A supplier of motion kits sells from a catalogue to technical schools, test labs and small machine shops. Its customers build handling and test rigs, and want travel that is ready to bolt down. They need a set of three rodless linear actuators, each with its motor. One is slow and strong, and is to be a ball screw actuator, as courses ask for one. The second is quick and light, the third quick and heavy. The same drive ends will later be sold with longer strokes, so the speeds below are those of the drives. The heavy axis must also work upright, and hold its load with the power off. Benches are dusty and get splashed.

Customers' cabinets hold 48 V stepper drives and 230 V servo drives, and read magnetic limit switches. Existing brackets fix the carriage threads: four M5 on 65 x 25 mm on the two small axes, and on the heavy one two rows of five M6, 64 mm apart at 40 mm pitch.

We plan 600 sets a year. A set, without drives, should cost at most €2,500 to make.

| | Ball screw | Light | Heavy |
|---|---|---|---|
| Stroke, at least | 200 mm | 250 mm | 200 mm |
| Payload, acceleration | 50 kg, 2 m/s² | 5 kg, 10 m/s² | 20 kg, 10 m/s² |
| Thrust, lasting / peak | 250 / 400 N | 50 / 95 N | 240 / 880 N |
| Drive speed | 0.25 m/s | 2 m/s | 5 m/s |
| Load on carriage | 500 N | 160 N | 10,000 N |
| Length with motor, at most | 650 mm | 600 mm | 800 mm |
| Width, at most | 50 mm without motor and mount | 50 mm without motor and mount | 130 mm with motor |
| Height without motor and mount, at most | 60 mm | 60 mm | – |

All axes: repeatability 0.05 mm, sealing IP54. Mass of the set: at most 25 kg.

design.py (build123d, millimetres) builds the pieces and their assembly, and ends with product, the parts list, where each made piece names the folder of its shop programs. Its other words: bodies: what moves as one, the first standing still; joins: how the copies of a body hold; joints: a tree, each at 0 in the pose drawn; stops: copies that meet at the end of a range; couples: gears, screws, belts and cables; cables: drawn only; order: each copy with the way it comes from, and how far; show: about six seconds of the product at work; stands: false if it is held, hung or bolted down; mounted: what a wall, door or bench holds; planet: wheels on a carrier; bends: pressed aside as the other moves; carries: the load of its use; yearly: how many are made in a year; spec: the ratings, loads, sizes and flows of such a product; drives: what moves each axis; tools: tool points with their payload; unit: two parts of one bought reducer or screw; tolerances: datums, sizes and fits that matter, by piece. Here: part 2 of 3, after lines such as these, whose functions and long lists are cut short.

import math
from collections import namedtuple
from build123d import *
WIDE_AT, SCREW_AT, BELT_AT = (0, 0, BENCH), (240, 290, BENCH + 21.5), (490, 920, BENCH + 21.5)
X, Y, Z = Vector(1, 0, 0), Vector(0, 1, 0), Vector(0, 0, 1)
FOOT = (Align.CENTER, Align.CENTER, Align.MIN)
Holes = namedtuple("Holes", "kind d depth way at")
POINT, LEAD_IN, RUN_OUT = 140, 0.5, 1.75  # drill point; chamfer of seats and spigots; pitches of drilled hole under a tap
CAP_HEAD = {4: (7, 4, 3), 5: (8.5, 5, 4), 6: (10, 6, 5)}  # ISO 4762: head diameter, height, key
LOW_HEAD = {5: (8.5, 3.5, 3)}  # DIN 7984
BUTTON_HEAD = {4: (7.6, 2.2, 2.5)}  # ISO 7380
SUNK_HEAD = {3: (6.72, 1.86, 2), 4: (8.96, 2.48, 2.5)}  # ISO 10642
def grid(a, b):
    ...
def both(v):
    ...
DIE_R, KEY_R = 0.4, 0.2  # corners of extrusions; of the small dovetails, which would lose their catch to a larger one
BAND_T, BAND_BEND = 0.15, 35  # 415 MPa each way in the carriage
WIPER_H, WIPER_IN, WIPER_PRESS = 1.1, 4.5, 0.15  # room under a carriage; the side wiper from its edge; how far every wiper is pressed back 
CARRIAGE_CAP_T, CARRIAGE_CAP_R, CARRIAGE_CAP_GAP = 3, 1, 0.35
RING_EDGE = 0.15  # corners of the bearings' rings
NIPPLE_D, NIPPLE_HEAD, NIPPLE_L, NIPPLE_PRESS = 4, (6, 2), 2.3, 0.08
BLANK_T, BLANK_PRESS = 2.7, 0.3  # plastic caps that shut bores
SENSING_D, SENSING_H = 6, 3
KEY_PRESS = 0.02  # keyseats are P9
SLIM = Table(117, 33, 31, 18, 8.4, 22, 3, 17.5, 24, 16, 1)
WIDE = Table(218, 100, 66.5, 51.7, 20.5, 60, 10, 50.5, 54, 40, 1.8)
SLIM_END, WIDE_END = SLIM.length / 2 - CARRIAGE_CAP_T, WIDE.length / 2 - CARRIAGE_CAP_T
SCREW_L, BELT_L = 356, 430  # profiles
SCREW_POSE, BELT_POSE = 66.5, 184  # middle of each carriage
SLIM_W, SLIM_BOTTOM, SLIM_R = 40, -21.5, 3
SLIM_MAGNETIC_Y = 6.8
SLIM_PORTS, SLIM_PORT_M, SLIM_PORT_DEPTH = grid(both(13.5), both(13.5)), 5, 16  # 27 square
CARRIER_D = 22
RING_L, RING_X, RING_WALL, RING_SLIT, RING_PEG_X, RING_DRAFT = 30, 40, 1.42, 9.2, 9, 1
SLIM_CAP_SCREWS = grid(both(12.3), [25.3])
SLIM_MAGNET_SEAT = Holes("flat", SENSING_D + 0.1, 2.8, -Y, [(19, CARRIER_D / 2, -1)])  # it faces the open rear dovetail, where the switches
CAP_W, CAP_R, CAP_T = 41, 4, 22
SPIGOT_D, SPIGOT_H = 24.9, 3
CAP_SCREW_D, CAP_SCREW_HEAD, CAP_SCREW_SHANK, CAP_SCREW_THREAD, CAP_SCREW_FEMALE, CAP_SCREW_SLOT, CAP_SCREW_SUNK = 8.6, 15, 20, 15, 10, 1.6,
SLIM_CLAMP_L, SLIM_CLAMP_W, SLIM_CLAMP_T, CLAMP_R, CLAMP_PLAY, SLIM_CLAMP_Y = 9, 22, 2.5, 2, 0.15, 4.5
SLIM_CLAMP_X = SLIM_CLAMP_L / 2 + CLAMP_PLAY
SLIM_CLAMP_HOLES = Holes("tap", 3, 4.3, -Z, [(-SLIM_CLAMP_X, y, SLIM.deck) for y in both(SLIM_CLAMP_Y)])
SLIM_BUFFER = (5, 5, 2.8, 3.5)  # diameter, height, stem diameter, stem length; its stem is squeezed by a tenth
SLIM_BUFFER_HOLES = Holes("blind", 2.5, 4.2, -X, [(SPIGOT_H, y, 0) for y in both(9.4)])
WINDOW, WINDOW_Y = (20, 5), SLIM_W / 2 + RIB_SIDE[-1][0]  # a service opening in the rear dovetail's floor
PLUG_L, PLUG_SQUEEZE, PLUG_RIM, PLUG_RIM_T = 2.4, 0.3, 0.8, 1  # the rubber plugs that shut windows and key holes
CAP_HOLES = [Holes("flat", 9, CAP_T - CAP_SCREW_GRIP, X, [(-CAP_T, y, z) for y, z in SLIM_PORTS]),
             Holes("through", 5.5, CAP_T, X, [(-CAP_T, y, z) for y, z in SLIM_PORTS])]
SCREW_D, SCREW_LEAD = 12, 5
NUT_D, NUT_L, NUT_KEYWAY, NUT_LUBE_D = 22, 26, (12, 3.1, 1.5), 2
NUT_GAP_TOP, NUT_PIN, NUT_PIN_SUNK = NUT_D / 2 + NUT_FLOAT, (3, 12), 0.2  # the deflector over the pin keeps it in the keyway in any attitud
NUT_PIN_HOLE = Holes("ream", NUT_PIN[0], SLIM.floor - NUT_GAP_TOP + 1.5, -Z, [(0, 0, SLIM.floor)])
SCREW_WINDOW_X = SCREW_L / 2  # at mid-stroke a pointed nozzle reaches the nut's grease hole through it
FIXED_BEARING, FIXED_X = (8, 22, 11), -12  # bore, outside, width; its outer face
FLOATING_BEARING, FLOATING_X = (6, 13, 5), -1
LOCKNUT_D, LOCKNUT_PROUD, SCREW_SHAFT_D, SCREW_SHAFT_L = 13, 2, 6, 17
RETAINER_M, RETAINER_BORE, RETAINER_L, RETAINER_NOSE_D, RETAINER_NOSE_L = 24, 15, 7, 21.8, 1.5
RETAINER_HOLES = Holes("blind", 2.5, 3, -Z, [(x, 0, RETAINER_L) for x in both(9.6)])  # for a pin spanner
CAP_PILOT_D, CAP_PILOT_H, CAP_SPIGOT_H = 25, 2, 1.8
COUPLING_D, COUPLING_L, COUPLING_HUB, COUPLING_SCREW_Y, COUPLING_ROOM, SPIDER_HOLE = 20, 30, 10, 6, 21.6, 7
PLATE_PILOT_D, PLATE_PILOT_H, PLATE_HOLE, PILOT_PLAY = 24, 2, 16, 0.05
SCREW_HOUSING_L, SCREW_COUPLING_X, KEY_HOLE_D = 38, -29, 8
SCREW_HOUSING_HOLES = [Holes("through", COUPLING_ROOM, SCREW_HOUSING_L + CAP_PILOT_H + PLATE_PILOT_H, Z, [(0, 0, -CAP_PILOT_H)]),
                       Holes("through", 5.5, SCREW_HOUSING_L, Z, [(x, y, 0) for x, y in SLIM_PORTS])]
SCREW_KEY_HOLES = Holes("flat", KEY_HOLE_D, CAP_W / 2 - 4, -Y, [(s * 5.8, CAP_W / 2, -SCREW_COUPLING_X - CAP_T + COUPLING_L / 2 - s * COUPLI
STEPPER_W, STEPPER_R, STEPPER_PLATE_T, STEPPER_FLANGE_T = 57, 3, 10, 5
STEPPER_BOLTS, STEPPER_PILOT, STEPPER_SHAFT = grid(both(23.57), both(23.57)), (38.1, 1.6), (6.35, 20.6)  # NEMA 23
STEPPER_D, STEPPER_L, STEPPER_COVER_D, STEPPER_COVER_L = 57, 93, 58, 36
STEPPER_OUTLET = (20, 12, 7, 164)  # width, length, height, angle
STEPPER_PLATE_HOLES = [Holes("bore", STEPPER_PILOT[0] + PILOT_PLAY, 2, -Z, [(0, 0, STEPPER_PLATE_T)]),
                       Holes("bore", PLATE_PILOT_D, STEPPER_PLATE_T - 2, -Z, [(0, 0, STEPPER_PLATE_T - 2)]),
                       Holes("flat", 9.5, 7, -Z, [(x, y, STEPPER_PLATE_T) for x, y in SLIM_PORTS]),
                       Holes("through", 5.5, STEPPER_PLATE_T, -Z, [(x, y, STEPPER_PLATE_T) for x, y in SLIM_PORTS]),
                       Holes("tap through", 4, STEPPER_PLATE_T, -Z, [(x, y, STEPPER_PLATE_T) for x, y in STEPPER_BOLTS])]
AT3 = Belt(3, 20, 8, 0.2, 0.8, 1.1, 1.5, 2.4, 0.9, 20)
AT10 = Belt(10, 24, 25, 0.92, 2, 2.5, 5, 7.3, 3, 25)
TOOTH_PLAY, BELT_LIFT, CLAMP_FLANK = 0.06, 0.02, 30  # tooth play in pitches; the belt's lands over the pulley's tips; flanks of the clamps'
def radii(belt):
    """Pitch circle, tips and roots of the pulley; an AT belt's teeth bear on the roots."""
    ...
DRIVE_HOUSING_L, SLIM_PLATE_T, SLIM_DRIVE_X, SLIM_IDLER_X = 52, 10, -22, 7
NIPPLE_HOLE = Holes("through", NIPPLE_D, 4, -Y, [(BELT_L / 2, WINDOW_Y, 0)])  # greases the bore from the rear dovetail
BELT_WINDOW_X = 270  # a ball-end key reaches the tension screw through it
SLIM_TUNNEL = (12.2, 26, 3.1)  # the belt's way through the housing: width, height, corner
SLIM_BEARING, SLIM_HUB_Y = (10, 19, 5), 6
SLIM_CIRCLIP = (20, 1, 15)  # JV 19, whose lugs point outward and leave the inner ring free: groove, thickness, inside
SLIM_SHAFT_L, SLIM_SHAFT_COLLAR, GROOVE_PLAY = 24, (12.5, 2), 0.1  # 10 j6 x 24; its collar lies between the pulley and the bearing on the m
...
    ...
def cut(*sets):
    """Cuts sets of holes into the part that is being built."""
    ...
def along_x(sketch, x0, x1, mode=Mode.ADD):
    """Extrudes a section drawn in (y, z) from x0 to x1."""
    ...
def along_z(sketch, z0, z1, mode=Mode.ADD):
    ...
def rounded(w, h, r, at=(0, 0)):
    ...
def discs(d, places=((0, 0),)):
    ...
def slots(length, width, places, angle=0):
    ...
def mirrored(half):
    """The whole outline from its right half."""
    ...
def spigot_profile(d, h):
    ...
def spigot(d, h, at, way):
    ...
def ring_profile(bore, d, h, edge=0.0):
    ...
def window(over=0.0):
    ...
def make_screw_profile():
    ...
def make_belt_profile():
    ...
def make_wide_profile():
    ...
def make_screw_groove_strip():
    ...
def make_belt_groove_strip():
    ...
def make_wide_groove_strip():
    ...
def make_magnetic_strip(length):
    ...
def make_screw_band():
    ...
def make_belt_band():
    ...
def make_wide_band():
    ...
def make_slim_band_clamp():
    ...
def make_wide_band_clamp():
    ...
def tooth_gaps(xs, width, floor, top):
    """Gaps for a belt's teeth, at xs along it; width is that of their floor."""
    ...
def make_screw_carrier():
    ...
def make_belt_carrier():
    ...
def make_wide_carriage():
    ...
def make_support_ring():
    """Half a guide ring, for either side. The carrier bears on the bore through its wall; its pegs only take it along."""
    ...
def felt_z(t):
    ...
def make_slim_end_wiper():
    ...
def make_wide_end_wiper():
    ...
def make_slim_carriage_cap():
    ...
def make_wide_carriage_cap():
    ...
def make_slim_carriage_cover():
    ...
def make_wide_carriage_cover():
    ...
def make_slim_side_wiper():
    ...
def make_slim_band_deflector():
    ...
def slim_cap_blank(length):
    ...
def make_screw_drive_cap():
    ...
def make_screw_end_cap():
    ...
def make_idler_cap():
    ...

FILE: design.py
def make_slim_drive_housing():
    groove, thick, _ = SLIM_CIRCLIP
    with BuildPart() as part:
        slim_cap_blank(DRIVE_HOUSING_L)
        along_x(rounded(*SLIM_TUNNEL), -DRIVE_HOUSING_L, SPIGOT_H, Mode.SUBTRACT)
        cut(*DRIVE_HOUSING_END_HOLES, *DRIVE_HOUSING_SIDE_HOLES, DRIVE_HOUSING_BORE)
        for s, seat in ((-1, SLIM_NEAR_SEAT), (1, SLIM_FAR_SEAT)):
            cut(Holes("flat", groove, thick + GROOVE_PLAY, s * Y, [(SLIM_DRIVE_X, s * seat, 0)]))
    return part.part


def make_slim_end_plate():
    with BuildPart() as part:
        along_z(rounded(CAP_W, CAP_W, CAP_R), 0, SLIM_PLATE_T)
        cut(*SLIM_PLATE_HOLES)
    return part.part


CAP_SCREW_PROFILE = [(0, -CAP_SCREW_SHANK), (SLIM_PORT_M / 2 - LEAD_IN, -CAP_SCREW_SHANK), (SLIM_PORT_M / 2, LEAD_IN - CAP_SCREW_SHANK), (SLIM_PORT_M / 2, 0),
                     (CAP_SCREW_D / 2, 0), (CAP_SCREW_D / 2, CAP_SCREW_HEAD - LEAD_IN), (CAP_SCREW_D / 2 - LEAD_IN, CAP_SCREW_HEAD), (0, CAP_SCREW_HEAD)]
CAP_SCREW_HOLE = Holes("tap", SLIM_PORT_M, CAP_SCREW_FEMALE, -Z, [(0, 0, CAP_SCREW_HEAD)])


def make_end_cap_screw():
    """Its head has the M5 x 10 thread by which the actuator is mounted."""
    with BuildPart() as part:
        revolve(half_section(CAP_SCREW_PROFILE), Axis.Z)
        cut(CAP_SCREW_HOLE)
        along_z(rounded(2 * CAP_SCREW_D, CAP_SCREW_SLOT, 0), CAP_SCREW_HEAD - CAP_SCREW_SLOT, CAP_SCREW_HEAD, Mode.SUBTRACT)
    return part.part


RETAINER_PROFILE = [(RETAINER_BORE / 2, 0), (RETAINER_NOSE_D / 2, 0), (RETAINER_NOSE_D / 2, RETAINER_NOSE_L), (RETAINER_M / 2 - LEAD_IN, RETAINER_NOSE_L),
                    (RETAINER_M / 2, RETAINER_NOSE_L + LEAD_IN), (RETAINER_M / 2, RETAINER_L), (RETAINER_BORE / 2, RETAINER_L)]


def make_bearing_retainer():
    with BuildPart() as part:
        revolve(half_section(RETAINER_PROFILE), Axis.Z)
        cut(RETAINER_HOLES)
    return part.part


# ================================================================ motor mounts: z points at the motor, y up
def make_screw_coupling_housing():
    with BuildPart() as part:
        along_z(rounded(CAP_W, CAP_W, CAP_R), 0, SCREW_HOUSING_L)
        spigot(CAP_PILOT_D - PILOT_PLAY, CAP_SPIGOT_H, (0, 0, 0), -Z)
        spigot(PLATE_PILOT_D - PILOT_PLAY, PLATE_PILOT_H, (0, 0, SCREW_HOUSING_L), Z)
        cut(*SCREW_HOUSING_HOLES, SCREW_KEY_HOLES)
    return part.part


def make_belt_coupling_housing():
    with BuildPart() as part:
        along_z(rounded(CAP_W, BELT_HOUSING_H, BELT_HOUSING_R), 0, BELT_HOUSING_L)
        spigot(SLIM_BEARING[1] - PILOT_PLAY, CAP_PILOT_H, (0, 0, 0), -Z)
        spigot(PLATE_PILOT_D - PILOT_PLAY, PLATE_PILOT_H, (0, 0, BELT_HOUSING_L), Z)
        cut(*BELT_HOUSING_HOLES, BELT_KEY_HOLE, BELT_LOWER_KEY_HOLE)
    return part.part


def make_stepper_plate():
    with BuildPart() as part:
        along_z(rounded(STEPPER_W, STEPPER_W, STEPPER_R), 0, STEPPER_PLATE_T)
        cut(*STEPPER_PLATE_HOLES)
    return part.part


def make_slim_servo_plate():
    with BuildPart() as part:
        along_z(rounded(SERVO_W, SERVO_W, SERVO_R), 0, SERVO_PLATE_T)
        cut(*SERVO_PLATE_HOLES)
    return part.part


# ================================================================ belt drives
def polar(r, a):
    return r * math.cos(a), r * math.sin(a)


def involute(base, r):
    return math.tan(a := math.acos(min(base / r, 1))) - a


def toothed(teeth, base, tips, roots, half):
    """A toothed outline with a gap on +x. Its flanks are involutes, and radial inside the base circle, where half a gap takes the angle half."""
    foot, step = max(base, roots), 2 * math.pi / teeth
    flank = [(r, half + involute(base, r)) for r in (tips, (tips + 2 * foot) / 3, foot)]
    with BuildSketch() as sketch:
        with BuildLine():
            for a in (k * step for k in range(teeth)):
                down, up = [polar(r, a - h) for r, h in flank], [polar(r, a + h) for r, h in reversed(flank)]
                floor = [polar(roots, a + s * flank[-1][1]) for s in (-1, 0, 1)]
                ThreePointArc(*down)
                ThreePointArc(*floor)
                ThreePointArc(*up)
                ThreePointArc(up[-1], polar(tips, a + step / 2), polar(tips, a + step - flank[0][1]))
                if base > roots:
                    Line(down[-1], floor[0])
                    Line(floor[-1], up[0])
        make_face()
    return sketch.sketch


def pulley_gap(belt):
    """The base circle of a pulley's flanks, and half a gap's angle there."""
    tips, base = radii(belt)[1], belt.hob * belt.teeth / 2 * math.cos(math.radians(belt.angle))
    return base, (belt.root + TOOTH_PLAY * belt.pitch) / 2 / tips - involute(base, tips)


def pulley_teeth(belt):
    base, half = pulley_gap(belt)
    return toothed(belt.teeth, base, *radii(belt)[1:], half)


def keyway(bore, key, sunk):
    """Width and reach of a hub's keyway."""
    return key[0], bore / 2 + key[1] - sunk + 0.2


def key_slot(bore, key, sunk):
    width, reach = keyway(bore, key, sunk)
    return rounded(reach, width, 0, (reach / 2, 0))


SLIM_FLANGE_SEAT = [(SLIM_FLANGE_SEAT_D / 2 - SLIM_FLANGE_LEAD_IN, SLIM_PULLEY_W / 2), (SLIM_FLANGE_SEAT_D / 2, SLIM_PULLEY_W / 2 - SLIM_FLANGE_LEAD_IN),
                    (SLIM_FLANGE_SEAT_D / 2, SLIM_TEETH_W / 2)]
SLIM_FLANGE_PROFILE = ring_profile(SLIM_FLANGE_SEAT_D - SLIM_FLANGE_PRESS, SLIM_FLANGE_D, SLIM_FLANGE_T)


def slim_pulley_blank():
    along_z(pulley_teeth(AT3), -SLIM_TEETH_W / 2, SLIM_TEETH_W / 2)
    for s in both(1):
        revolve(half_section([(r, s * z) for r, z in [(0, SLIM_PULLEY_W / 2), *SLIM_FLANGE_SEAT, (0, SLIM_TEETH_W / 2)]]), Axis.Z)


def make_slim_drive_pulley():
    with BuildPart() as part:
        slim_pulley_blank()
        along_z(discs(SLIM_SHAFT_COLLAR[0]), -SLIM_HUB_Y, SLIM_HUB_Y)
        cut(Holes("through", SLIM_BEARING[0], 2 * SLIM_HUB_Y, Z, [(0, 0, -SLIM_HUB_Y)]))
        along_z(key_slot(SLIM_BEARING[0], SLIM_KEY, SLIM_KEY_SUNK), -SLIM_HUB_Y, SLIM_HUB_Y, Mode.SUBTRACT)
    return part.part


def make_slim_idler_pulley():
    with BuildPart() as part:
        slim_pulley_blank()
        cut(Holes("bore", IDLER_BEARING[1] - IDLER_PRESS, SLIM_PULLEY_W, -Z, [(0, 0, SLIM_PULLEY_W / 2)]))
    return part.part


def make_slim_pulley_flange():
    return turned(SLIM_FLANGE_PROFILE)


SLIM_SHAFT_ENDS, SLIM_COLLAR_END = (-SLIM_FAR_SEAT - LEAD_IN, CAP_W / 2 + SLIM_SHAFT_L), SLIM_HUB_Y + SLIM_SHAFT_COLLAR[1]
SLIM_SHAFT_PROFILE = [(0, SLIM_SHAFT_ENDS[0]), (SLIM_BEARING[0] / 2 - LEAD_IN, SLIM_SHAFT_ENDS[0]), (SLIM_BEARING[0] / 2, SLIM_SHAFT_ENDS[0] + LEAD_IN),
                      (SLIM_BEARING[0] / 2, SLIM_HUB_Y), (SLIM_SHAFT_COLLAR[0] / 2, SLIM_HUB_Y), (SLIM_SHAFT_COLLAR[0] / 2, SLIM_COLLAR_END),
                      (SLIM_BEARING[0] / 2, SLIM_COLLAR_END), (SLIM_BEARING[0] / 2, SLIM_SHAFT_ENDS[1] - LEAD_IN),
                      (SLIM_BEARING[0] / 2 - LEAD_IN, SLIM_SHAFT_ENDS[1]), (0, SLIM_SHAFT_ENDS[1])]


def key_seat(d, key, sunk, z):
    """A keyseat on the shaft's +x side."""
    along_x(slots(key[2], key[0] - KEY_PRESS, [(0, z)], 90), d / 2 - sunk, d, Mode.SUBTRACT)


def make_slim_drive_shaft():
    with BuildPart() as part:
        revolve(half_section(SLIM_SHAFT_PROFILE), Axis.Z)
        key_seat(SLIM_BEARING[0], SLIM_KEY, SLIM_KEY_SUNK, 0)
    return part.part


def belt_clamp_grooves():
    return [(k - (BELT_CLAMP_TEETH - 1) / 2) * AT3.pitch for k in range(BELT_CLAMP_TEETH)]


def belt_clamp_section():
    half, _, ledge, low, high = BELT_WAY
    p = BELT_CLAMP_PLAY
    with BuildSketch() as sketch:
        Polygon(*mirrored([(ledge - p - DIE_R, low), (ledge - p, low + DIE_R), (ledge - p, high - p - DIE_R), (ledge - p - DIE_R, high - p), (half - p, high - p), (half - p, BELT_CLAMP_TOP)]), align=None)
    return sketch.sketch


def slim_belt_clamp(holes):
    """Its teeth trap an end of the belt under the carrier's ceiling."""
    with BuildPart() as part:
        along_x(belt_clamp_section(), -BELT_CLAMP_L / 2, BELT_CLAMP_L / 2)
        extrude(Plane.XZ * tooth_gaps(belt_clamp_grooves(), AT3.tip, radii(AT3)[2], BELT_CLAMP_TOP), CARRIER_D / 2, both=True, mode=Mode.SUBTRACT)
        cut(*holes)
    return part.part


def make_fixed_belt_clamp():
    return slim_belt_clamp(FIXED_CLAMP_HOLES)


def make_tension_belt_clamp():
    return slim_belt_clamp(TENSION_CLAMP_HOLES)


def make_wide_belt_clamp():
    with BuildPart() as part:
        along_z(rounded(WIDE_BELT_CLAMP_L, WIDE_BELT_CLAMP_H, CLAMP_R), 0, WIDE_BELT_CLAMP_T)
        cut(*WIDE_BELT_CLAMP_HOLES)
    return part.part


def wide_pulley_blank():
    along_z(pulley_teeth(AT10), FLANGE_SEAT_H, WIDE_PULLEY_W - FLANGE_SEAT_H)
    for way in (Z, -Z):
        spigot(FLANGE_SEAT_D, WIDE_PULLEY_W / 2, (0, 0, WIDE_PULLEY_W / 2), way)


DRIVE_HUB_H = WIDE_PULLEY_Z - DRIVE_BEARING_Z - DRIVE_BEARING[2]  # it stands on the lower bearing's inner ring


def make_wide_drive_pulley():
    with BuildPart() as part:
        wide_pulley_blank()
        along_z(discs(DRIVE_HUB_D), -DRIVE_HUB_H, 0)
        cut(Holes("bore", DRIVE_BEARING[0], WIDE_PULLEY_W + DRIVE_HUB_H, -Z, [(0, 0, WIDE_PULLEY_W)]))
        along_z(key_slot(DRIVE_BEARING[0], WIDE_KEY, WIDE_KEY_SUNK), -DRIVE_HUB_H, WIDE_PULLEY_W, Mode.SUBTRACT)
    return part.part


AXLE_GROOVE_Z = AXLE_LIP + 2 * AXLE_BEARING[2]


def make_wide_idler_pulley():
    with BuildPart() as part:
        wide_pulley_blank()
        cut(Holes("bore", AXLE_BEARING[1] - AXLE_PRESS, WIDE_PULLEY_W - AXLE_LIP, -Z, [(0, 0, WIDE_PULLEY_W)]), Holes("through", AXLE_LIP_D, AXLE_LIP, Z, [(0, 0, 0)]),
            Holes("flat", AXLE_CIRCLIP[0], AXLE_CIRCLIP[1] + GROOVE_PLAY, Z, [(0, 0, AXLE_GROOVE_Z)]))
    return part.part


FLANGE_PROFILE = ring_profile(FLANGE_SEAT_D - FLANGE_PRESS, FLANGE_D, FLANGE_T)
AXLE_SPACER_PROFILE = ring_profile(AXLE_BEARING[0] + 0.1, AXLE_SPACER_D, AXLE_SPACER_H)
AXLE_PROFILE = [(0, 0), (AXLE_BEARING[0] / 2 - LEAD_IN, 0), (AXLE_BEARING[0] / 2, LEAD_IN), (AXLE_BEARING[0] / 2, AXLE_L - LEAD_IN), (AXLE_BEARING[0] / 2 - LEAD_IN, AXLE_L), (0, AXLE_L)]


def make_pulley_flange():
    return turned(FLANGE_PROFILE)


def make_idler_spacer():
    return turned(AXLE_SPACER_PROFILE)


def make_idler_axle():
    with BuildPart() as part:
        revolve(half_section(AXLE_PROFILE), Axis.Z)
        cut(AXLE_HOLES)
    return part.part


# ================================================================ the planetary stage
def gear_teeth(teeth, thinned=BACKLASH, roots=None, addendum=1):
    pitch = MODULE * teeth / 2
    base = pitch * math.cos(math.radians(GEAR_ANGLE))
    return toothed(teeth, base, pitch + addendum * MODULE, roots or pitch - 1.25 * MODULE, (math.pi * MODULE / 2 + thinned) / 2 / pitch - involute(base, pitch))


def annulus_room():
    """What the ring's teeth enclose; one of their gaps lies on +x."""
    return gear_teeth(ANNULUS_TEETH, -BACKLASH, ANNULUS_BORE / 2, 1.25).rotate(Axis.Z, 180 / ANNULUS_TEETH)


def make_ring_gear_flange():
    wide, corner, high = WIDE_FLANGE_STEP
    with BuildPart() as part:
        along_z(rounded(WIDE_FLANGE_W, WIDE_FLANGE_W, WIDE_FLANGE_R), high, WIDE_FLANGE_T)
        along_z(rounded(wide, wide, corner), 0, high)
        spigot(CARRIER_BEARING[1] - PILOT_PLAY, WIDE_SPIGOT_H, (0, 0, 0), -Z)
        cut(WIDE_FLANGE_HOLES[0], *WIDE_FLANGE_HOLES[2:], SPIGOT_RELIEF)
        along_z(annulus_room(), -WIDE_SPIGOT_H, WIDE_FLANGE_T, Mode.SUBTRACT)
    return part.part


def make_sun_gear():
    with BuildPart() as part:
        along_z(gear_teeth(SUN_TEETH), 0, SUN_W)
        spigot(SUN_HUB_D, SUN_HUB_L, (0, 0, 0), -Z)
        cut(Holes("bore", MOTOR_SHAFT[0], SUN_W + SUN_HUB_L, -Z, [(0, 0, SUN_W)]), SUN_SCREW_HOLE._replace(depth=SUN_HUB_D / 2))
        along_z(key_slot(MOTOR_SHAFT[0], MOTOR_KEY, MOTOR_KEY_SUNK), -SUN_HUB_L, SUN_W, Mode.SUBTRACT)
    return part.part


def make_planet_gear():
    with BuildPart() as part:
        along_z(gear_teeth(PLANET_TEETH), 0, PLANET_W)
        cut(Holes("bore", NEEDLES[1] - NEEDLE_PRESS, PLANET_W, -Z, [(0, 0, PLANET_W)]))
    return part.part


PLANET_PIN_PROFILE = [(0, 0), (NEEDLES[0] / 2 - LEAD_IN, 0), (NEEDLES[0] / 2, LEAD_IN), (NEEDLES[0] / 2, PLANET_PIN_L), (PLANET_PIN_HEAD[0] / 2, PLANET_PIN_L),
                      (PLANET_PIN_HEAD[0] / 2, PLANET_PIN_L + PLANET_PIN_HEAD[1]), (0, PLANET_PIN_L + PLANET_PIN_HEAD[1])]
CARRIER_PROFILE = [(0, DRIVE_BEARING_Z), (DRIVE_BEARING[0] / 2 - LEAD_IN, DRIVE_BEARING_Z), (DRIVE_BEARING[0] / 2, DRIVE_BEARING_Z + LEAD_IN), (DRIVE_BEARING[0] / 2, CARRIER_SHOULDER_Z),
                   (CARRIER_SHOULDER_D / 2, CARRIER_SHOULDER_Z), (CARRIER_SHOULDER_D / 2, CARRIER_BEARING_Z), (CARRIER_BEARING[0] / 2, CARRIER_BEARING_Z),
                   (CARRIER_BEARING[0] / 2, CARRIER_TOP - LEAD_IN), (CARRIER_BEARING[0] / 2 - LEAD_IN, CARRIER_TOP), (0, CARRIER_TOP)]


def make_planet_pin():
    return turned(PLANET_PIN_PROFILE)


def make_planet_carrier():
    with BuildPart() as part:
        revolve(half_section(CARRIER_PROFILE), Axis.Z)
        cut(*CARRIER_ROOMS, PLANET_PIN_HOLES)
        key_seat(DRIVE_BEARING[0], WIDE_KEY, WIDE_KEY_SUNK, WIDE_KEY_Z)
    return part.part

# ================================================================ wide housings: x = 0 is the face on the profile
def housing_section():
    with BuildSketch() as sketch:
        add(rounded(WIDE_W, HOUSING_H, WIDE_R, (0, HOUSING_H / 2)))
        add(rounded(TUNNEL_W, TUNNEL_TOP - TUNNEL_Z, TUNNEL_R, (0, (TUNNEL_TOP + TUNNEL_Z) / 2)), mode=Mode.SUBTRACT)
        add(discs(HOUSING_PORT_D, WIDE_PORTS), mode=Mode.SUBTRACT)
    return sketch.sketch


def tongue_section():
    return rounded(TONGUE_W, WIDE.deck - TUNNEL_TOP, 0, (0, (WIDE.deck + TUNNEL_TOP) / 2))


def wide_housing_blank():
    along_x(housing_section(), -HOUSING_L, 0)
    along_x(tongue_section(), 0, TONGUE_L)
    cut(*HOUSING_END_HOLES, WIDE_CLAMP_HOLES, WIDE_BUFFER_HOLES)


def axle_slot():
    return slots(AXLE_BEARING[0] + AXLE_PLAY + 2 * AXLE_TRAVEL, AXLE_BEARING[0] + AXLE_PLAY, [(-WIDE_IDLER_X, 0)])


def make_wide_idler_housing():
    with BuildPart() as part:
        wide_housing_blank()
        along_z(axle_slot(), AXLE_Z, HOUSING_H, Mode.SUBTRACT)
        cut(ROUND_COVER_SEAT, TENSION_HOLES)
    return part.part


def make_wide_drive_housing():
    with BuildPart() as part:
        wide_housing_blank()
        cut(*DRIVE_HOUSING_TOP_HOLES)
    return part.part


def make_wide_end_plate():
    with BuildPart() as part:
        along_z(rounded(WIDE_W, HOUSING_H, WIDE_R, (0, HOUSING_H / 2)), 0, WIDE_PLATE_T)
        cut(*WIDE_PLATE_HOLES)
    return part.part


# ================================================================ bought parts
def socket_screw(head, m, length, key, top):
    with BuildPart() as part:
        revolve(half_section([(0, -length), (0.4 * m, -length), (m / 2, 0.1 * m - length), *head, (0, top)]), Axis.Z)
        with BuildSketch(Plane.XY.offset(top)):
            RegularPolygon(key / 2, 6, major_radius=False)
        extrude(amount=-0.55 * key, mode=Mode.SUBTRACT)
    return part.part


def make_cap_screw(m, length, heads=CAP_HEAD):
    d, h, key = heads[m]
    return socket_screw([(m / 2, 0), (d / 2, 0), (d / 2, 0.9 * h), (d / 2 - 0.1 * h, h)], m, length, key, h)


def make_button_screw(m, length):
    d, h, key = BUTTON_HEAD[m]
    return socket_screw([(m / 2, 0), (d / 2, 0), (d / 2, 0.15 * h), (0.45 * d, 0.4 * h), (0.36 * d, 0.75 * h), (0.24 * d, h)], m, length, key, h)


def make_sunk_screw(m, length):
    d, h, key = SUNK_HEAD[m]
    return socket_screw([(m / 2, -h), (d / 2, 0)], m, length, key, 0)


def make_set_screw(m, length):
    return socket_screw([(m / 2, 0)], m, length, m / 2, 0)


def make_dowel(d, length):
    return turned([(0, 0), (0.4 * d, 0), (d / 2, 0.1 * d), (d / 2, length - 0.1 * d), (0.4 * d, length), (0, length)])


def race(bearing):
    return bearing[0] + 0.32 * (bearing[1] - bearing[0])


def make_inner_ring(bearing):
    a, b, h, e = bearing[0] / 2, race(bearing) / 2, bearing[2], RING_EDGE
    return turned([(a, e), (a + e, 0), (b, 0), (b, h), (a + e, h), (a, h - e)])


def make_outer_ring(bearing):
    (_, d, h), r, seal, e = bearing, race(bearing) / 2 + 0.02, 0.3, RING_EDGE
    land = d / 2 - 0.16 * (d - bearing[0])
    return turned([(r, seal), (land, seal), (land, 0), (d / 2 - e, 0), (d / 2, e), (d / 2, h - e), (d / 2 - e, h), (land, h), (land, h - seal), (r, h - seal)])


def make_circlip(a, thick, b):
    with BuildPart() as part:
        revolve(half_section(ring_profile(min(a, b), max(a, b), thick)), Axis.Z, 325)
    return part.part


def make_key(key):
    with BuildPart() as part:
        along_x(slots(key[2], key[0], [(0, 0)], 90), 0, key[1])
    return part.part


def make_buffer(size):
    d, h, stem, long = size
    return turned([(0, -long), (stem / 2, -long), (stem / 2, 0), (d / 2, 0), (0.4 * d, h), (0, h)])


def make_sensing_magnet():
    return turned([(0, 0), (SENSING_D / 2, 0), (SENSING_D / 2, SENSING_H), (0, SENSING_H)])


def make_grease_nipple():
    """Driven in, with a funnel for a pointed nozzle."""
    (d, h), r, duct = NIPPLE_HEAD, (NIPPLE_D + NIPPLE_PRESS) / 2, 0.7
    return turned([(duct, -NIPPLE_L), (r - 0.3, -NIPPLE_L), (r, 0.3 - NIPPLE_L), (r, 0), (d / 2, 0), (d / 2, h), (duct + h / 2, h), (duct, h / 2)])


def make_window_plug():
    with BuildPart() as part:
        along_z(window(PLUG_SQUEEZE), -PLUG_L, 0)
        along_z(window(PLUG_RIM), 0, PLUG_RIM_T)
    return part.part


def make_key_hole_plug():
    with BuildPart() as part:
        spigot(KEY_HOLE_D + PLUG_SQUEEZE, PLUG_L, (0, 0, 0), -Z)
        spigot(KEY_HOLE_D + 2 * PLUG_RIM, PLUG_RIM_T * 0.7, (0, 0, 0), Z)
    return part.part


def make_blanking_cap(bore, thick=BLANK_T):
    return turned(spigot_profile(bore + BLANK_PRESS, thick))


def make_round_cover():
    r, rim = (ROUND_COVER_D + BLANK_PRESS) / 2, BLANK_T - ROUND_COVER_DOME
    with BuildPart() as part:
        with BuildSketch(Plane.XZ):
            with BuildLine():
                Polyline((0, BLANK_T), (0, 0), (r, 0), (r, rim))
                TangentArc((0, BLANK_T), (r, rim), tangent=(1, 0))
            make_face()
        revolve(axis=Axis.Z)
    return part.part


def make_o_ring(bore, cord):
    with BuildPart() as part:
        Torus((bore + cord) / 2, cord / 2)
    return part.part


def make_needle_bearing():
    """A drawn cup with its needles, which aren't drawn"""
    bore, d, h = NEEDLES
    return turned(ring_profile(bore + 0.04, d, h, 0.3))


LOCKNUT_X = -CAP_T - LOCKNUT_PROUD


def make_ball_screw():
    """Along z, which is the unit's x; its ball track isn't drawn."""
    shaft, journal, r, tail = SCREW_SHAFT_D / 2, FIXED_BEARING[0] / 2, SCREW_D / 2, FLOATING_BEARING[0] / 2
    start, shoulder, far = LOCKNUT_X - SCREW_SHAFT_L, FIXED_X + FIXED_BEARING[2], SCREW_L + FLOATING_X
    end = far + FLOATING_BEARING[2] + LEAD_IN
    return turned([(0, start), (shaft - LEAD_IN, start), (shaft, start + LEAD_IN), (shaft, LOCKNUT_X), (journal, LOCKNUT_X), (journal, shoulder), (r, shoulder),
                   (r, far - 2), (tail + 1, far), (tail, far), (tail, end - LEAD_IN), (tail - LEAD_IN, end), (0, end)])


def make_ball_nut():
    """Along z; its keyway lies on +y, and its grease hole on +x."""
    long, wide, deep = NUT_KEYWAY
    with BuildPart() as part:
        revolve(half_section([(r, z - NUT_L / 2) for r, z in ring_profile(SCREW_D + 0.06, NUT_D, NUT_L, 0.3)]), Axis.Z)
        extrude(Plane.XZ.offset(deep - NUT_D / 2) * slots(long, wide, [(0, 0)], 90), deep, dir=Y, mode=Mode.SUBTRACT)
        cut(Holes("through", NUT_LUBE_D, NUT_D / 2, -X, [(NUT_D / 2, 0, 0)]))
    return part.part


def make_locknut():
    length = FIXED_X - LOCKNUT_X
    with BuildPart() as part:
        revolve(half_section([(FIXED_BEARING[0] / 2, 0), (race(FIXED_BEARING) / 2, 0), (LOCKNUT_D / 2, 1), (LOCKNUT_D / 2, length), (FIXED_BEARING[0] / 2, length)]), Axis.Z)
        for x in both(LOCKNUT_D / 2):
            along_z(rounded(2, LOCKNUT_D, 0, (x, 0)), length - 4, length, Mode.SUBTRACT)
    return part.part


def make_coupling(first, second):
    """Two slit clamp hubs with their screws, and the jaws and spider between them."""
    r, inner = COUPLING_D / 2, COUPLING_L - COUPLING_HUB
    with BuildPart() as part:
        revolve(half_section([(first / 2, 0), (r, 0), (r, COUPLING_L), (second / 2, COUPLING_L), (second / 2, inner), (SPIDER_HOLE / 2, inner),
                              (SPIDER_HOLE / 2, COUPLING_HUB), (first / 2, COUPLING_HUB)]), Axis.Z)
        with Locations((0, 0, COUPLING_L / 2)), PolarLocations(r, 4, 45):
            Box(2, 3, inner - COUPLING_HUB, mode=Mode.SUBTRACT)
        for s, z in ((1, 0), (-1, inner)):
            along_z(rounded(r, 1, 0, (s * r / 2, 0)), z, z + COUPLING_HUB, Mode.SUBTRACT)
            cut(Holes("flat", 4.5, r - 4, -Y, [(s * COUPLING_SCREW_Y, r, z + COUPLING_HUB / 2)]))
    return part.part


def make_belt(belt, span):
    """Its loop about two pulleys, at x = 0 and x = -span; its two ends lie in the carriage's clamps, and are drawn joined"""
    pitch, tips, _ = radii(belt)
    land, wrap = tips + BELT_LIFT, math.pi * pitch

    def tooth(s):
        """The corners of the tooth at s along the pitch line."""
        far, s = divmod(s, span + wrap)
        out = Vector(*polar(1, math.pi / 2 - min(s, wrap) / pitch))
        flanks = ((-belt.root / 2, 0), (-belt.tip / 2, belt.high), (belt.tip / 2, belt.high), (belt.root / 2, 0))
        corners = [out * (land - depth) + out.cross(Z) * along - X * max(s - wrap, 0) for along, depth in flanks]
        return [(-span - c.X, -c.Y) if far else (c.X, c.Y) for c in corners]

    inside = [corner for k in range(round(2 * (span + wrap) / belt.pitch)) for corner in tooth(k * belt.pitch)]
    with BuildPart() as part:
        with BuildSketch():
            with Locations((-span / 2, 0)):
                SlotCenterToCenter(span, 2 * (land + belt.back))
            Polygon(*inside[::-1], align=None, mode=Mode.SUBTRACT)
        extrude(amount=belt.width / 2, both=True)
    return part.part


def rail_section(play=0.0):
    half = RAIL_W / 2 + play
    with BuildSketch() as sketch:
        Polygon(*mirrored([(half, 0), (half, 6), (half - 2.5, 8.5), (half - 2.5, 11), (half, 13.5), (half, RAIL_H - 2 + play), (half - 2, RAIL_H + play)]), align=None)
    return sketch.sketch


RAIL_THREADS = Holes("tap", 6, 11, Z, [(x, 0, 0) for x in RAIL_XS])
BLOCK_THREADS = Holes("tap", 5, 7, -Z, [(x, y, BLOCK_H) for x, y in BLOCK_HOLES])


def make_guide_rail():
    with BuildPart() as part:
        along_x(rail_section(), -RAIL_L / 2, RAIL_L / 2)
        cut(RAIL_THREADS)
    return part.part


def make_runner_block():
    high = BLOCK_H - BLOCK_CLEAR
    with BuildPart() as part:
        along_x(rounded(BLOCK_W, high, 0.5, (0, BLOCK_CLEAR + high / 2)), -BLOCK_STEEL_L / 2, BLOCK_STEEL_L / 2)
        along_x(rounded(BLOCK_W - 1, high - 1, 2, (0, BLOCK_CLEAR + high / 2)), -BLOCK_L / 2, BLOCK_L / 2)  # ball returns and wipers
        along_x(rail_section(0.02), -BLOCK_L, BLOCK_L, Mode.SUBTRACT)
        port = [(BLOCK_PORT_X, 0, BLOCK_H)]
        cut(BLOCK_THREADS, Holes("flat", BLOCK_PORT_D, BLOCK_PORT_DEPTH, -Z, port), Holes("blind", DUCT_D, 6, -Z, port))
    return part.part


# Motors: z = 0 is the flange's face, the shaft points to -z.
def rotor_profile(shaft, core, length, gap=0.0):
    """Shaft, and the core between its two bearings; with a gap, the room that it turns in."""
    r, start, end = shaft[0] / 2 + gap, 0.15 * length - 10 * gap, 0.72 * length + 10 * gap
    tail = 0.9 * length + 10 * gap
    return [(0, -shaft[1]), (r - LEAD_IN, -shaft[1]), (r, LEAD_IN - shaft[1]), (r, start), (core / 2 + 10 * gap, start), (core / 2 + 10 * gap, end), (r, end), (r, tail), (0, tail)]


STEPPER_ROTOR = (STEPPER_SHAFT, 0.55 * STEPPER_D, STEPPER_FLANGE_T + STEPPER_L)
SERVO_ROTOR = (SERVO_SHAFT, 0.5 * SERVO_BODY, SERVO_L)
MOTOR_ROTOR = (MOTOR_SHAFT, 0.55 * MOTOR_BODY, MOTOR_L)
ROTOR_GAP = 0.03


def make_rotor(rotor):
    return turned(rotor_profile(*rotor))


def make_wide_servo_rotor():
    with BuildPart() as part:
        revolve(half_section(rotor_profile(*MOTOR_ROTOR)), Axis.Z)
        key_seat(MOTOR_SHAFT[0], MOTOR_KEY, MOTOR_KEY_SUNK, MOTOR_KEY_Z)
    return part.part


def motor_flange(w, r, t, pilot, bolts, hole):
    along_z(rounded(w, w, r), 0, t)
    spigot(*pilot, (0, 0, 0), -Z)
    along_z(discs(hole, bolts), 0, t, Mode.SUBTRACT)


def rotor_room(rotor):
    revolve(half_section(rotor_profile(*rotor, ROTOR_GAP)), Axis.Z, mode=Mode.SUBTRACT)


def make_stepper_flange():
    with BuildPart() as part:
        motor_flange(STEPPER_W, STEPPER_R, STEPPER_FLANGE_T, STEPPER_PILOT, STEPPER_BOLTS, 4.5)
        rotor_room(STEPPER_ROTOR)
    return part.part


def make_stepper_stator():
    with BuildPart() as part:
        along_z(discs(STEPPER_D), STEPPER_FLANGE_T, STEPPER_FLANGE_T + STEPPER_L)
        rotor_room(STEPPER_ROTOR)
    return part.part


def make_stepper_rear_cover():
    start, (wide, long, high, angle) = STEPPER_FLANGE_T + STEPPER_L, STEPPER_OUTLET
    end, r = start + STEPPER_COVER_L, STEPPER_COVER_D / 2
    with BuildPart() as part:
        revolve(half_section([(r - 2, start), (r, start), (r, end - 7), (r - 0.6, end - 6.5), (r, end - 6), (r, end - 1.5), (r - 1.5, end), (0, end), (0, end - 2.5), (r - 2, end - 2.5)]), Axis.Z)
        with BuildSketch(Plane.XY.offset(end - 1.5)):  # the socket for its windings
            with PolarLocations(r + high / 2 - 2, 1, angle):
                RectangleRounded(high + 4, wide, 2)
        extrude(amount=-long)
        way = Vector(*polar(1, math.radians(angle)))
        cut(Holes("flat", 8, high - 2, -way, [way * (r + high) + Z * (end - 1.5 - long / 2)]))
    return part.part


def bevelled(w, corner):
    with BuildSketch() as sketch:
        Rectangle(w, w)
        chamfer(sketch.vertices(), corner)
    return sketch.sketch


def seam(outline, z):
    """The joint between two parts of a motor's case."""
    with BuildSketch() as sketch:
        offset(outline, 1)
        offset(outline, -0.4, mode=Mode.SUBTRACT)
    along_z(sketch.sketch, z - 0.3, z + 0.3, Mode.SUBTRACT)


def cover_screws(h):
    """The recesses h in a motor's cover, each with the head of its screw."""
    cut(h)
    for at in h.at:
        spigot(h.d - 0.8, h.depth - 0.4, Vector(at) + h.way * h.depth, -h.way)
        with BuildSketch(Plane(at, z_dir=h.way)) as socket:
            RegularPolygon(h.d / 4, 6)
        extrude(socket.sketch, h.depth - 0.4, mode=Mode.SUBTRACT)


def make_slim_servo_stator():
    wide, high, long = SERVO_BOX
    top, back, case = SERVO_BODY / 2, SERVO_L - 3, rounded(SERVO_BODY, SERVO_BODY, 2)
    with BuildPart() as part:
        motor_flange(SERVO_W, SERVO_R, SERVO_FLANGE_T, SERVO_PILOT, SERVO_BOLTS, 5.5)
        for face in (part.faces().sort_by(Axis.Z)[-1], part.faces().filter_by(Plane.XY).sort_by(Axis.Z)[1]):
            chamfer(face.outer_wire().edges(), 1)
        along_z(case, SERVO_FLANGE_T, SERVO_L)
        along_z(discs(2 * SERVO_FLUTE, SERVO_BOLTS), SERVO_FLANGE_T, SERVO_BODY_L, Mode.SUBTRACT)
        along_z(discs(2 * SERVO_FLUTE, [(x, y) for x, y in SERVO_BOLTS if y < 0]), SERVO_BODY_L, SERVO_L, Mode.SUBTRACT)
        seam(case, SERVO_BODY_L + 0.3)
        seam(case, back + 1)
        with BuildSketch(Plane.XZ.offset(-top)):  # connector box
            Polygon(*mirrored([(wide / 2, back - long), (wide / 2, back - SERVO_BOX_CORNER), (wide / 2 - SERVO_BOX_CORNER, back)]), align=None)
        extrude(amount=-high)
        chamfer(part.faces().sort_by(Axis.Y)[-1].edges(), 2)
        along_z(discs(SERVO_PLUG[0], SERVO_PLUGS), back - long - SERVO_PLUG[1], back - long)
        cover_screws(Holes("flat", 5.5, 2, -Z, [(x, y, SERVO_L) for x, y in SERVO_COVER_SCREWS]))
        cover_screws(Holes("flat", 4.5, 2, -Y, [(x, top + high, back - 10) for x in both(10)]))
        rotor_room(SERVO_ROTOR)
    return part.part


def make_wide_servo_stator():
    (barrel, long, *_), case = MOTOR_PLUG, bevelled(MOTOR_BODY, MOTOR_CORNER)
    with BuildPart() as part:
        along_z(case, MOTOR_FLANGE_T, MOTOR_L)
        chamfer(part.faces().sort_by(Axis.Z)[-1].edges(), 1)
        along_z(discs(2 * MOTOR_FLUTE, MOTOR_BOLTS), MOTOR_FLANGE_T, MOTOR_FLUTE_L, Mode.SUBTRACT)
        seam(case, MOTOR_SEAM)
        motor_flange(MOTOR_W, MOTOR_R, MOTOR_FLANGE_T, MOTOR_PILOT, MOTOR_BOLTS, 6.6)
        for x, y in MOTOR_PLUGS:  # angled sockets
            along_x(rounded(barrel, barrel, 4, (y, MOTOR_PLUG_Z + barrel / 2)), MOTOR_BODY / 2 - 1, x)
        along_z(discs(barrel + 1, MOTOR_PLUGS), MOTOR_PLUG_Z, MOTOR_PLUG_Z + long)
        cover_screws(Holes("flat", 5.5, 2, -Z, [(x, y, MOTOR_L) for x, y in grid(both(MOTOR_BODY / 2 - 7), both(MOTOR_BODY / 2 - 7))]))
        rotor_room(MOTOR_ROTOR)
    return part.part


def make_motor_socket(size):
    """An M23 round socket with its pins and key."""
    r, long = size[2] / 2, size[3]
    with BuildPart() as part:
        revolve(half_section([(0, 0), (r + 0.5, 0), (r + 0.5, 3), (r - 0.7, 3), (r - 0.7, 5), (r + 0.5, 5), (r + 0.5, long - 6), (r - 0.5, long - 5), (r - 0.5, long),
                              (r - 2, long), (r - 2, long - 9), (0, long - 9)]), Axis.Z)
        with Locations((0, 0, long - 9)):
            with PolarLocations(r / 2, 8):
                Cylinder(0.7, 6, align=FOOT)
            with Locations((r - 2, 0)):
                Box(2, 2, 8, align=FOOT)
    return part.part


# ================================================================ places
def facing(at, way, up=None):
    """A place whose z points along way; with up, its y points that way."""
    return Plane(at, z_dir=way, x_dir=up.cross(way) if up else None).location


def turned_round(x):
    """The far end's piece faces the other way."""
    return Pos(x, 0, 0) * Rot(0, 0, 180)


def screws_in(h, seat=None):
    """Places of the screws whose heads lie in the holes h: on their floor, or seat below their mouth."""
    return [facing(Vector(p) + h.way * (h.depth if seat is None else seat), -h.way) for p in h.at]


S, B, W = Pos(SCREW_AT), Pos(BELT_AT), Pos(WIDE_AT)
SCREW_CARRIAGE, BELT_CARRIAGE, WIDE_CARRIAGE = S * Pos(SCREW_POSE, 0, 0), B * Pos(BELT_POSE, 0, 0), W * Pos(WIDE_POSE, 0, 0)
SLIM_CARRIAGES = [SCREW_CARRIAGE, BELT_CARRIAGE]
SLIM_CARRIAGE_ENDS = [c * e for c in SLIM_CARRIAGES for e in (turned_round(-SLIM_END), Pos(SLIM_END, 0, 0))]
WIDE_CARRIAGE_ENDS = [WIDE_CARRIAGE * e for e in (turned_round(-WIDE_END), Pos(WIDE_END, 0, 0))]
DRIVE_CAP, END_CAP, DRIVE_HOUSING, IDLER_CAP = SLIM_ENDS = [S, S * turned_round(SCREW_L), B, B * turned_round(BELT_L)]
WIDE_IDLER_END, WIDE_DRIVE_END = WIDE_ENDS = [W, W * turned_round(WIDE_L)]
SCREW_MOUNT = S * facing((-CAP_T, 0, 0), -X, Z)
STEPPER_PLATE = SCREW_MOUNT * Pos(0, 0, SCREW_HOUSING_L)
STEPPER = STEPPER_PLATE * Pos(0, 0, STEPPER_PLATE_T)
SLIM_DRIVE, SLIM_IDLER = B * facing((SLIM_DRIVE_X, 0, 0), -Y, Z), B * facing((BELT_L + SLIM_IDLER_X, 0, 0), -Y, Z)
SLIM_SPAN, WIDE_SPAN = BELT_L + SLIM_IDLER_X - SLIM_DRIVE_X, WIDE_L + WIDE_IDLER_X + WIDE_DRIVE_X
BELT_MOUNT = SLIM_DRIVE * Pos(0, 0, CAP_W / 2)
SERVO_PLATE = BELT_MOUNT * Pos(0, 0, BELT_HOUSING_L)
SERVO = SERVO_PLATE * Pos(0, 0, SERVO_PLATE_T)
SLIM_PLATE = B * facing((-DRIVE_HOUSING_L, 0, 0), -X, Z)
WIDE_DRIVE, WIDE_IDLER = W * Pos(WIDE_L + WIDE_DRIVE_X, 0, 0), W * Pos(-WIDE_IDLER_X, 0, 0)
WIDE_PULLEYS = [WIDE_DRIVE * Pos(0, 0, WIDE_PULLEY_Z), WIDE_IDLER * Pos(0, 0, WIDE_PULLEY_Z) * Rot(0, 0, 360 / AT10.teeth * (WIDE_SPAN / AT10.pitch % 1))]
WIDE_PLATES = [e * facing((-HOUSING_L, 0, 0), -X, Z) for e in WIDE_ENDS]
WIDE_FLANGE = WIDE_DRIVE * Pos(0, 0, HOUSING_H)
MOTOR = WIDE_FLANGE * Pos(0, 0, WIDE_FLANGE_T)
PLANET_AXES = [WIDE_DRIVE * Rot(0, 0, a) * Pos(ORBIT, 0, 0) for a in PLANET_ANGLES]
SUN = WIDE_DRIVE * Pos(0, 0, SUN_Z)
WIDE_BELT_CLAMPS = [WIDE_CARRIAGE * facing((x, WIDE_BELT_CLAMP_Y, WIDE_MID), Y, Z) for x in both(WIDE_BELT_CLAMP_X)]
FLIP, SIDES = Rot(180, 0, 0), (Rot(0, 0, 180), Pos())  # the front side, and the rear

if __name__ == "__main__":
    slim_bearing, idler_bearing, axle_bearing = ([make_inner_ring(b), make_outer_ring(b)] for b in (SLIM_BEARING, IDLER_BEARING, AXLE_BEARING))
    slim_bearings = [SLIM_DRIVE * Pos(0, 0, z) for z in (SLIM_COLLAR_END, -SLIM_FAR_SEAT)]
    idler_bearings = [SLIM_IDLER * Pos(0, 0, z) for z in (-IDLER_BEARING[2], 0)]
    axle_bearings = [WIDE_PULLEYS[1] * Pos(0, 0, AXLE_LIP + k * AXLE_BEARING[2]) for k in range(2)]
    drive_bearing, carrier_bearing = WIDE_DRIVE * Pos(0, 0, DRIVE_BEARING_Z), WIDE_DRIVE * Pos(0, 0, CARRIER_BEARING_Z)
    fixed_bearing, floating_bearing = S * facing((FIXED_X, 0, 0), X), S * facing((SCREW_L + FLOATING_X, 0, 0), X)

    def each(piece, places):
        return [place * piece for place in places]

    assembly = Compound(children=[
        S * make_screw_profile(),  # Screw profile-1
        B * make_belt_profile(),  # Belt profile-1
        W * make_wide_profile(),  # Wide profile-1
        S * Pos(SCREW_L / 2, -SLIM_W / 2, 0) * make_screw_groove_strip(),  # Screw groove strip-1
        B * Pos(BELT_L / 2, -SLIM_W / 2, 0) * make_belt_groove_strip(),  # Belt groove strip-1
        W * Pos(WIDE_L / 2, -WIDE_W / 2, WIDE_MID) * make_wide_groove_strip(),  # Wide groove strip-1
        *each(make_magnetic_strip(SCREW_L), [S * Pos(SCREW_L / 2, y, SLIM.deck) for y in both(SLIM_MAGNETIC_Y)]),  # Screw magnetic strip
        *each(make_magnetic_strip(BELT_L), [B * Pos(BELT_L / 2, y, SLIM.deck) for y in both(SLIM_MAGNETIC_Y)]),  # Belt magnetic strip
        *each(make_magnetic_strip(WIDE_L), [W * Pos(WIDE_L / 2, y, WIDE.deck) for y in both(WIDE_MAGNETIC_Y)]),  # Wide magnetic strip
        S * Pos(0, 0, SLIM.deck) * make_screw_band(),  # Screw cover band-1
        B * Pos(0, 0, SLIM.deck) * make_belt_band(),  # Belt cover band-1
        W * Pos(0, 0, WIDE.deck) * make_wide_band(),  # Wide cover band-1
        *each(make_slim_band_clamp(), [e * Pos(-SLIM_CLAMP_X, 0, SLIM.deck + BAND_T) for e in SLIM_ENDS]),  # Slim band clamp
        *each(make_sunk_screw(3, 6), [e * p for e in SLIM_ENDS for p in screws_in(SLIM_CLAMP_HOLES, -BAND_T - SLIM_CLAMP_T)]),  # Slim band screw
        *each(make_wide_band_clamp(), [e * Pos(WIDE_CLAMP_X, 0, WIDE.deck + BAND_T) for e in WIDE_ENDS]),  # Wide band clamp
        *each(make_sunk_screw(3, 10), [e * p for e in WIDE_ENDS for p in screws_in(WIDE_CLAMP_HOLES, -BAND_T - WIDE_CLAMP_T)]),  # Wide band screw

        SCREW_CARRIAGE * make_screw_carrier(),  # Screw carrier-1
        BELT_CARRIAGE * make_belt_carrier(),  # Belt carrier-1
        *each(make_support_ring(), [c * Pos(x, 0, 0) * side for c in SLIM_CARRIAGES for side in SIDES for x in both(RING_X)]),  # Support ring
        *each(make_slim_end_wiper(), [e * facing((0, 0, felt_z(SLIM)), X, Z) for e in SLIM_CARRIAGE_ENDS]),  # Slim end wiper
        *each(make_slim_carriage_cap(), SLIM_CARRIAGE_ENDS),  # Slim carriage cap
        *each(make_sunk_screw(3, 10), [e * facing((CARRIAGE_CAP_T, y, z), X) for e in SLIM_CARRIAGE_ENDS for y, z in SLIM_CAP_SCREWS]),  # Slim carriage cap screw
        *each(make_slim_carriage_cover(), SLIM_CARRIAGES),  # Slim carriage cover
        *each(make_slim_side_wiper(), [c * side * Pos(0, SLIM.width / 2 - WIPER_IN, SLIM.deck) for c in SLIM_CARRIAGES for side in SIDES]),  # Slim side wiper
        *each(make_slim_band_deflector(), [c * Pos(0, 0, SLIM.floor) for c in SLIM_CARRIAGES]),  # Slim band deflector
        *each(make_sensing_magnet(), [*(c * screws_in(SLIM_MAGNET_SEAT)[0] for c in SLIM_CARRIAGES), WIDE_BELT_CLAMPS[0]]),  # Sensing magnet
        *each(make_grease_nipple(), [B * screws_in(NIPPLE_HOLE, 0)[0], *(WIDE_CARRIAGE * p for p in screws_in(NIPPLE_SEATS, 0))]),  # Grease nipple
        *each(make_window_plug(), [unit * facing((x, WINDOW_Y, 0), Y, Z) for unit, x in ((S, SCREW_WINDOW_X), (B, BELT_WINDOW_X))]),  # Window plug
        *each(make_key_hole_plug(), [m * p for m, h in ((SCREW_MOUNT, SCREW_KEY_HOLES), (BELT_MOUNT, BELT_KEY_HOLE), (BELT_MOUNT, BELT_LOWER_KEY_HOLE)) for p in screws_in(h, 0)]),  # Key hole plug
        *each(make_buffer(SLIM_BUFFER), [e * p for e in SLIM_ENDS for p in screws_in(SLIM_BUFFER_HOLES, 0)]),  # Slim buffer
        *each(make_end_cap_screw(), [e * p for e in (DRIVE_CAP, END_CAP, IDLER_CAP) for p in screws_in(CAP_HOLES[0])]),  # End cap screw

        DRIVE_CAP * make_screw_drive_cap(),  # Screw drive cap-1
        END_CAP * make_screw_end_cap(),  # Screw end cap-1
        S * facing((0, 0, 0), X) * make_ball_screw(),  # Ball screw-1
        SCREW_CARRIAGE * facing((0, 0, 0), X, Z) * make_ball_nut(),  # Ball nut-1
        SCREW_CARRIAGE * screws_in(NUT_PIN_HOLE, NUT_PIN_SUNK + NUT_PIN[1])[0] * make_dowel(*NUT_PIN),  # Nut pin-1
        fixed_bearing * make_inner_ring(FIXED_BEARING),  # Fixed bearing inner ring-1
        fixed_bearing * make_outer_ring(FIXED_BEARING),  # Fixed bearing outer ring-1
        floating_bearing * make_inner_ring(FLOATING_BEARING),  # Floating bearing inner ring-1
        floating_bearing * make_outer_ring(FLOATING_BEARING),  # Floating bearing outer ring-1
        S * facing((FIXED_X, 0, 0), -X) * make_bearing_retainer(),  # Bearing retainer-1
        S * facing((FIXED_X, 0, 0), -X) * make_locknut(),  # Locknut-1
        S * facing((SCREW_COUPLING_X, 0, 0), -X, Z) * make_coupling(SCREW_SHAFT_D, STEPPER_SHAFT[0]),  # Screw coupling-1
        SCREW_MOUNT * make_screw_coupling_housing(),  # Screw coupling housing-1
        STEPPER_PLATE * make_stepper_plate(),  # Stepper plate-1
        *each(make_cap_screw(5, 50), [STEPPER_PLATE * p for p in screws_in(STEPPER_PLATE_HOLES[2])]),  # Stepper plate screw
        STEPPER * make_stepper_flange(),  # Stepper flange-1
        STEPPER * make_stepper_stator(),  # Stepper stator-1
        STEPPER * make_stepper_rear_cover(),  # Stepper rear cover-1
        STEPPER * make_rotor(STEPPER_ROTOR),  # Stepper rotor-1
        *each(make_cap_screw(4, 12), [STEPPER * Pos(x, y, STEPPER_FLANGE_T) for x, y in STEPPER_BOLTS]),  # Stepper screw

        DRIVE_HOUSING * make_slim_drive_housing(),  # Slim drive housing-1
        *each(make_cap_screw(5, 60), [DRIVE_HOUSING * p for p in screws_in(DRIVE_HOUSING_END_HOLES[0])]),  # Slim housing screw
        SLIM_PLATE * make_slim_end_plate(),  # Slim end plate-1

        *each(make_cap_screw(4, 12), [SLIM_PLATE * p for p in screws_in(SLIM_PLATE_HOLES[0])]),  # Slim end plate screw
        IDLER_CAP * make_idler_cap(),  # Idler cap-1
        SLIM_DRIVE * make_slim_drive_shaft(),  # Slim drive shaft-1
        SLIM_DRIVE * make_slim_drive_pulley(),  # Slim drive pulley-1
        SLIM_DRIVE * Pos(SLIM_BEARING[0] / 2 - SLIM_KEY_SUNK, 0, 0) * make_key(SLIM_KEY),  # Slim key-1
        *each(slim_bearing[0], slim_bearings),  # Slim bearing inner ring
        *each(slim_bearing[1], slim_bearings),  # Slim bearing outer ring
        *each(make_circlip(*SLIM_CIRCLIP), [SLIM_DRIVE * Pos(0, 0, SLIM_NEAR_SEAT), SLIM_DRIVE * FLIP * Pos(0, 0, SLIM_FAR_SEAT)]),  # Slim bore circlip
        SLIM_DRIVE * Pos(0, 0, -CAP_W / 2) * make_blanking_cap(SLIM_BEARING[1]),  # Slim blanking cap-1
        SLIM_IDLER * make_slim_idler_pulley(),  # Slim idler pulley-1
        *each(idler_bearing[0], idler_bearings),  # Idler bearing inner ring
        *each(idler_bearing[1], idler_bearings),  # Idler bearing outer ring
        *each(make_slim_pulley_flange(), [p * turn * Pos(0, 0, SLIM_TEETH_W / 2) for p in (SLIM_DRIVE, SLIM_IDLER) for turn in (Pos(), FLIP)]),  # Slim pulley flange
        *each(turned(ring_profile(*IDLER_WASHER)), [SLIM_IDLER * turn * Pos(0, 0, IDLER_BEARING[2]) for turn in (Pos(), FLIP)]),  # Idler washer
        SLIM_IDLER * Pos(0, 0, -IDLER_PIN_Y) * make_dowel(IDLER_BEARING[0], IDLER_PIN_L),  # Idler pin-1
        SLIM_IDLER * make_belt(AT3, SLIM_SPAN),  # Slim belt-1
        BELT_CARRIAGE * Pos(FIXED_CLAMP_X, 0, 0) * make_fixed_belt_clamp(),  # Fixed belt clamp-1
        BELT_CARRIAGE * Pos(TENSION_CLAMP_X, 0, 0) * make_tension_belt_clamp(),  # Tension belt clamp-1
        BELT_CARRIAGE * facing((TENSION_CLAMP_X + BELT_CLAMP_L / 2, 0, TENSION_Z), X) * make_cap_screw(4, 55),  # Slim tension screw, thread lock-1
        *each(make_dowel(*BELT_PIN), [BELT_CARRIAGE * facing((FIXED_CLAMP_X + x, -BELT_PIN[1] / 2, BELT_PIN_Z), Y) for x in both(BELT_PIN_X)]),  # Belt clamp pin
        BELT_MOUNT * Pos(0, 0, BELT_COUPLING_Z) * make_coupling(SLIM_BEARING[0], SERVO_SHAFT[0]),  # Belt coupling-1
        BELT_MOUNT * make_belt_coupling_housing(),  # Belt coupling housing-1
        SERVO_PLATE * make_slim_servo_plate(),  # Slim servo plate-1
        *each(make_cap_screw(5, 60), [SERVO_PLATE * p for p in screws_in(SERVO_PLATE_HOLES[2])]),  # Slim servo plate screw
        SERVO * make_slim_servo_stator(),  # Slim servo stator-1
        SERVO * make_rotor(SERVO_ROTOR),  # Slim servo rotor-1
        *each(make_motor_socket(SERVO_PLUG), [SERVO * facing((x, y, SERVO_L - 3 - SERVO_BOX[2] - SERVO_PLUG[1]), -Z) for x, y in SERVO_PLUGS]),  # Slim servo socket
        *each(make_cap_screw(5, 20), [SERVO * Pos(x, y, SERVO_FLANGE_T) for x, y in SERVO_BOLTS]),  # Slim servo screw

        W * Pos(WIDE_L / 2, 0, RAIL_Z) * make_guide_rail(),  # Guide rail-1
        *each(make_cap_screw(6, 12), [W * p for p in screws_in(RAIL_HOLES[0])]),  # Rail screw
        *each(make_runner_block(), [WIDE_CARRIAGE * side * Pos(-BLOCK_X, 0, RAIL_Z) for side in SIDES]),  # Runner block
        *each(make_o_ring(*GREASE_RING), [WIDE_CARRIAGE * Pos(x, 0, FOOT_Z - BLOCK_PORT_DEPTH / 2) for x in GREASE_XS]),  # Grease port ring
        WIDE_CARRIAGE * make_wide_carriage(),  # Wide carriage-1
        *each(make_cap_screw(5, 10, LOW_HEAD), [WIDE_CARRIAGE * p for p in screws_in(BLOCK_SCREW_HOLES[0])]),  # Block screw
        *each(make_wide_belt_clamp(), WIDE_BELT_CLAMPS),  # Wide belt clamp
        *each(make_button_screw(4, 16), [c * p for c in WIDE_BELT_CLAMPS for p in screws_in(WIDE_BELT_CLAMP_HOLES[0], 0)]),  # Wide belt clamp screw, thread lock
        *each(make_wide_carriage_cap(), WIDE_CARRIAGE_ENDS),  # Wide carriage cap
        *each(make_sunk_screw(4, 10), [e * facing((CARRIAGE_CAP_T, y, z), X) for e in WIDE_CARRIAGE_ENDS for y, z in WIDE_CAP_SCREWS]),  # Wide carriage cap screw
        WIDE_CARRIAGE * make_wide_carriage_cover(),  # Wide carriage cover-1
        *each(make_wide_end_wiper(), [e * facing((0, 0, felt_z(WIDE)), X, Z) for e in WIDE_CARRIAGE_ENDS]),  # Wide end wiper
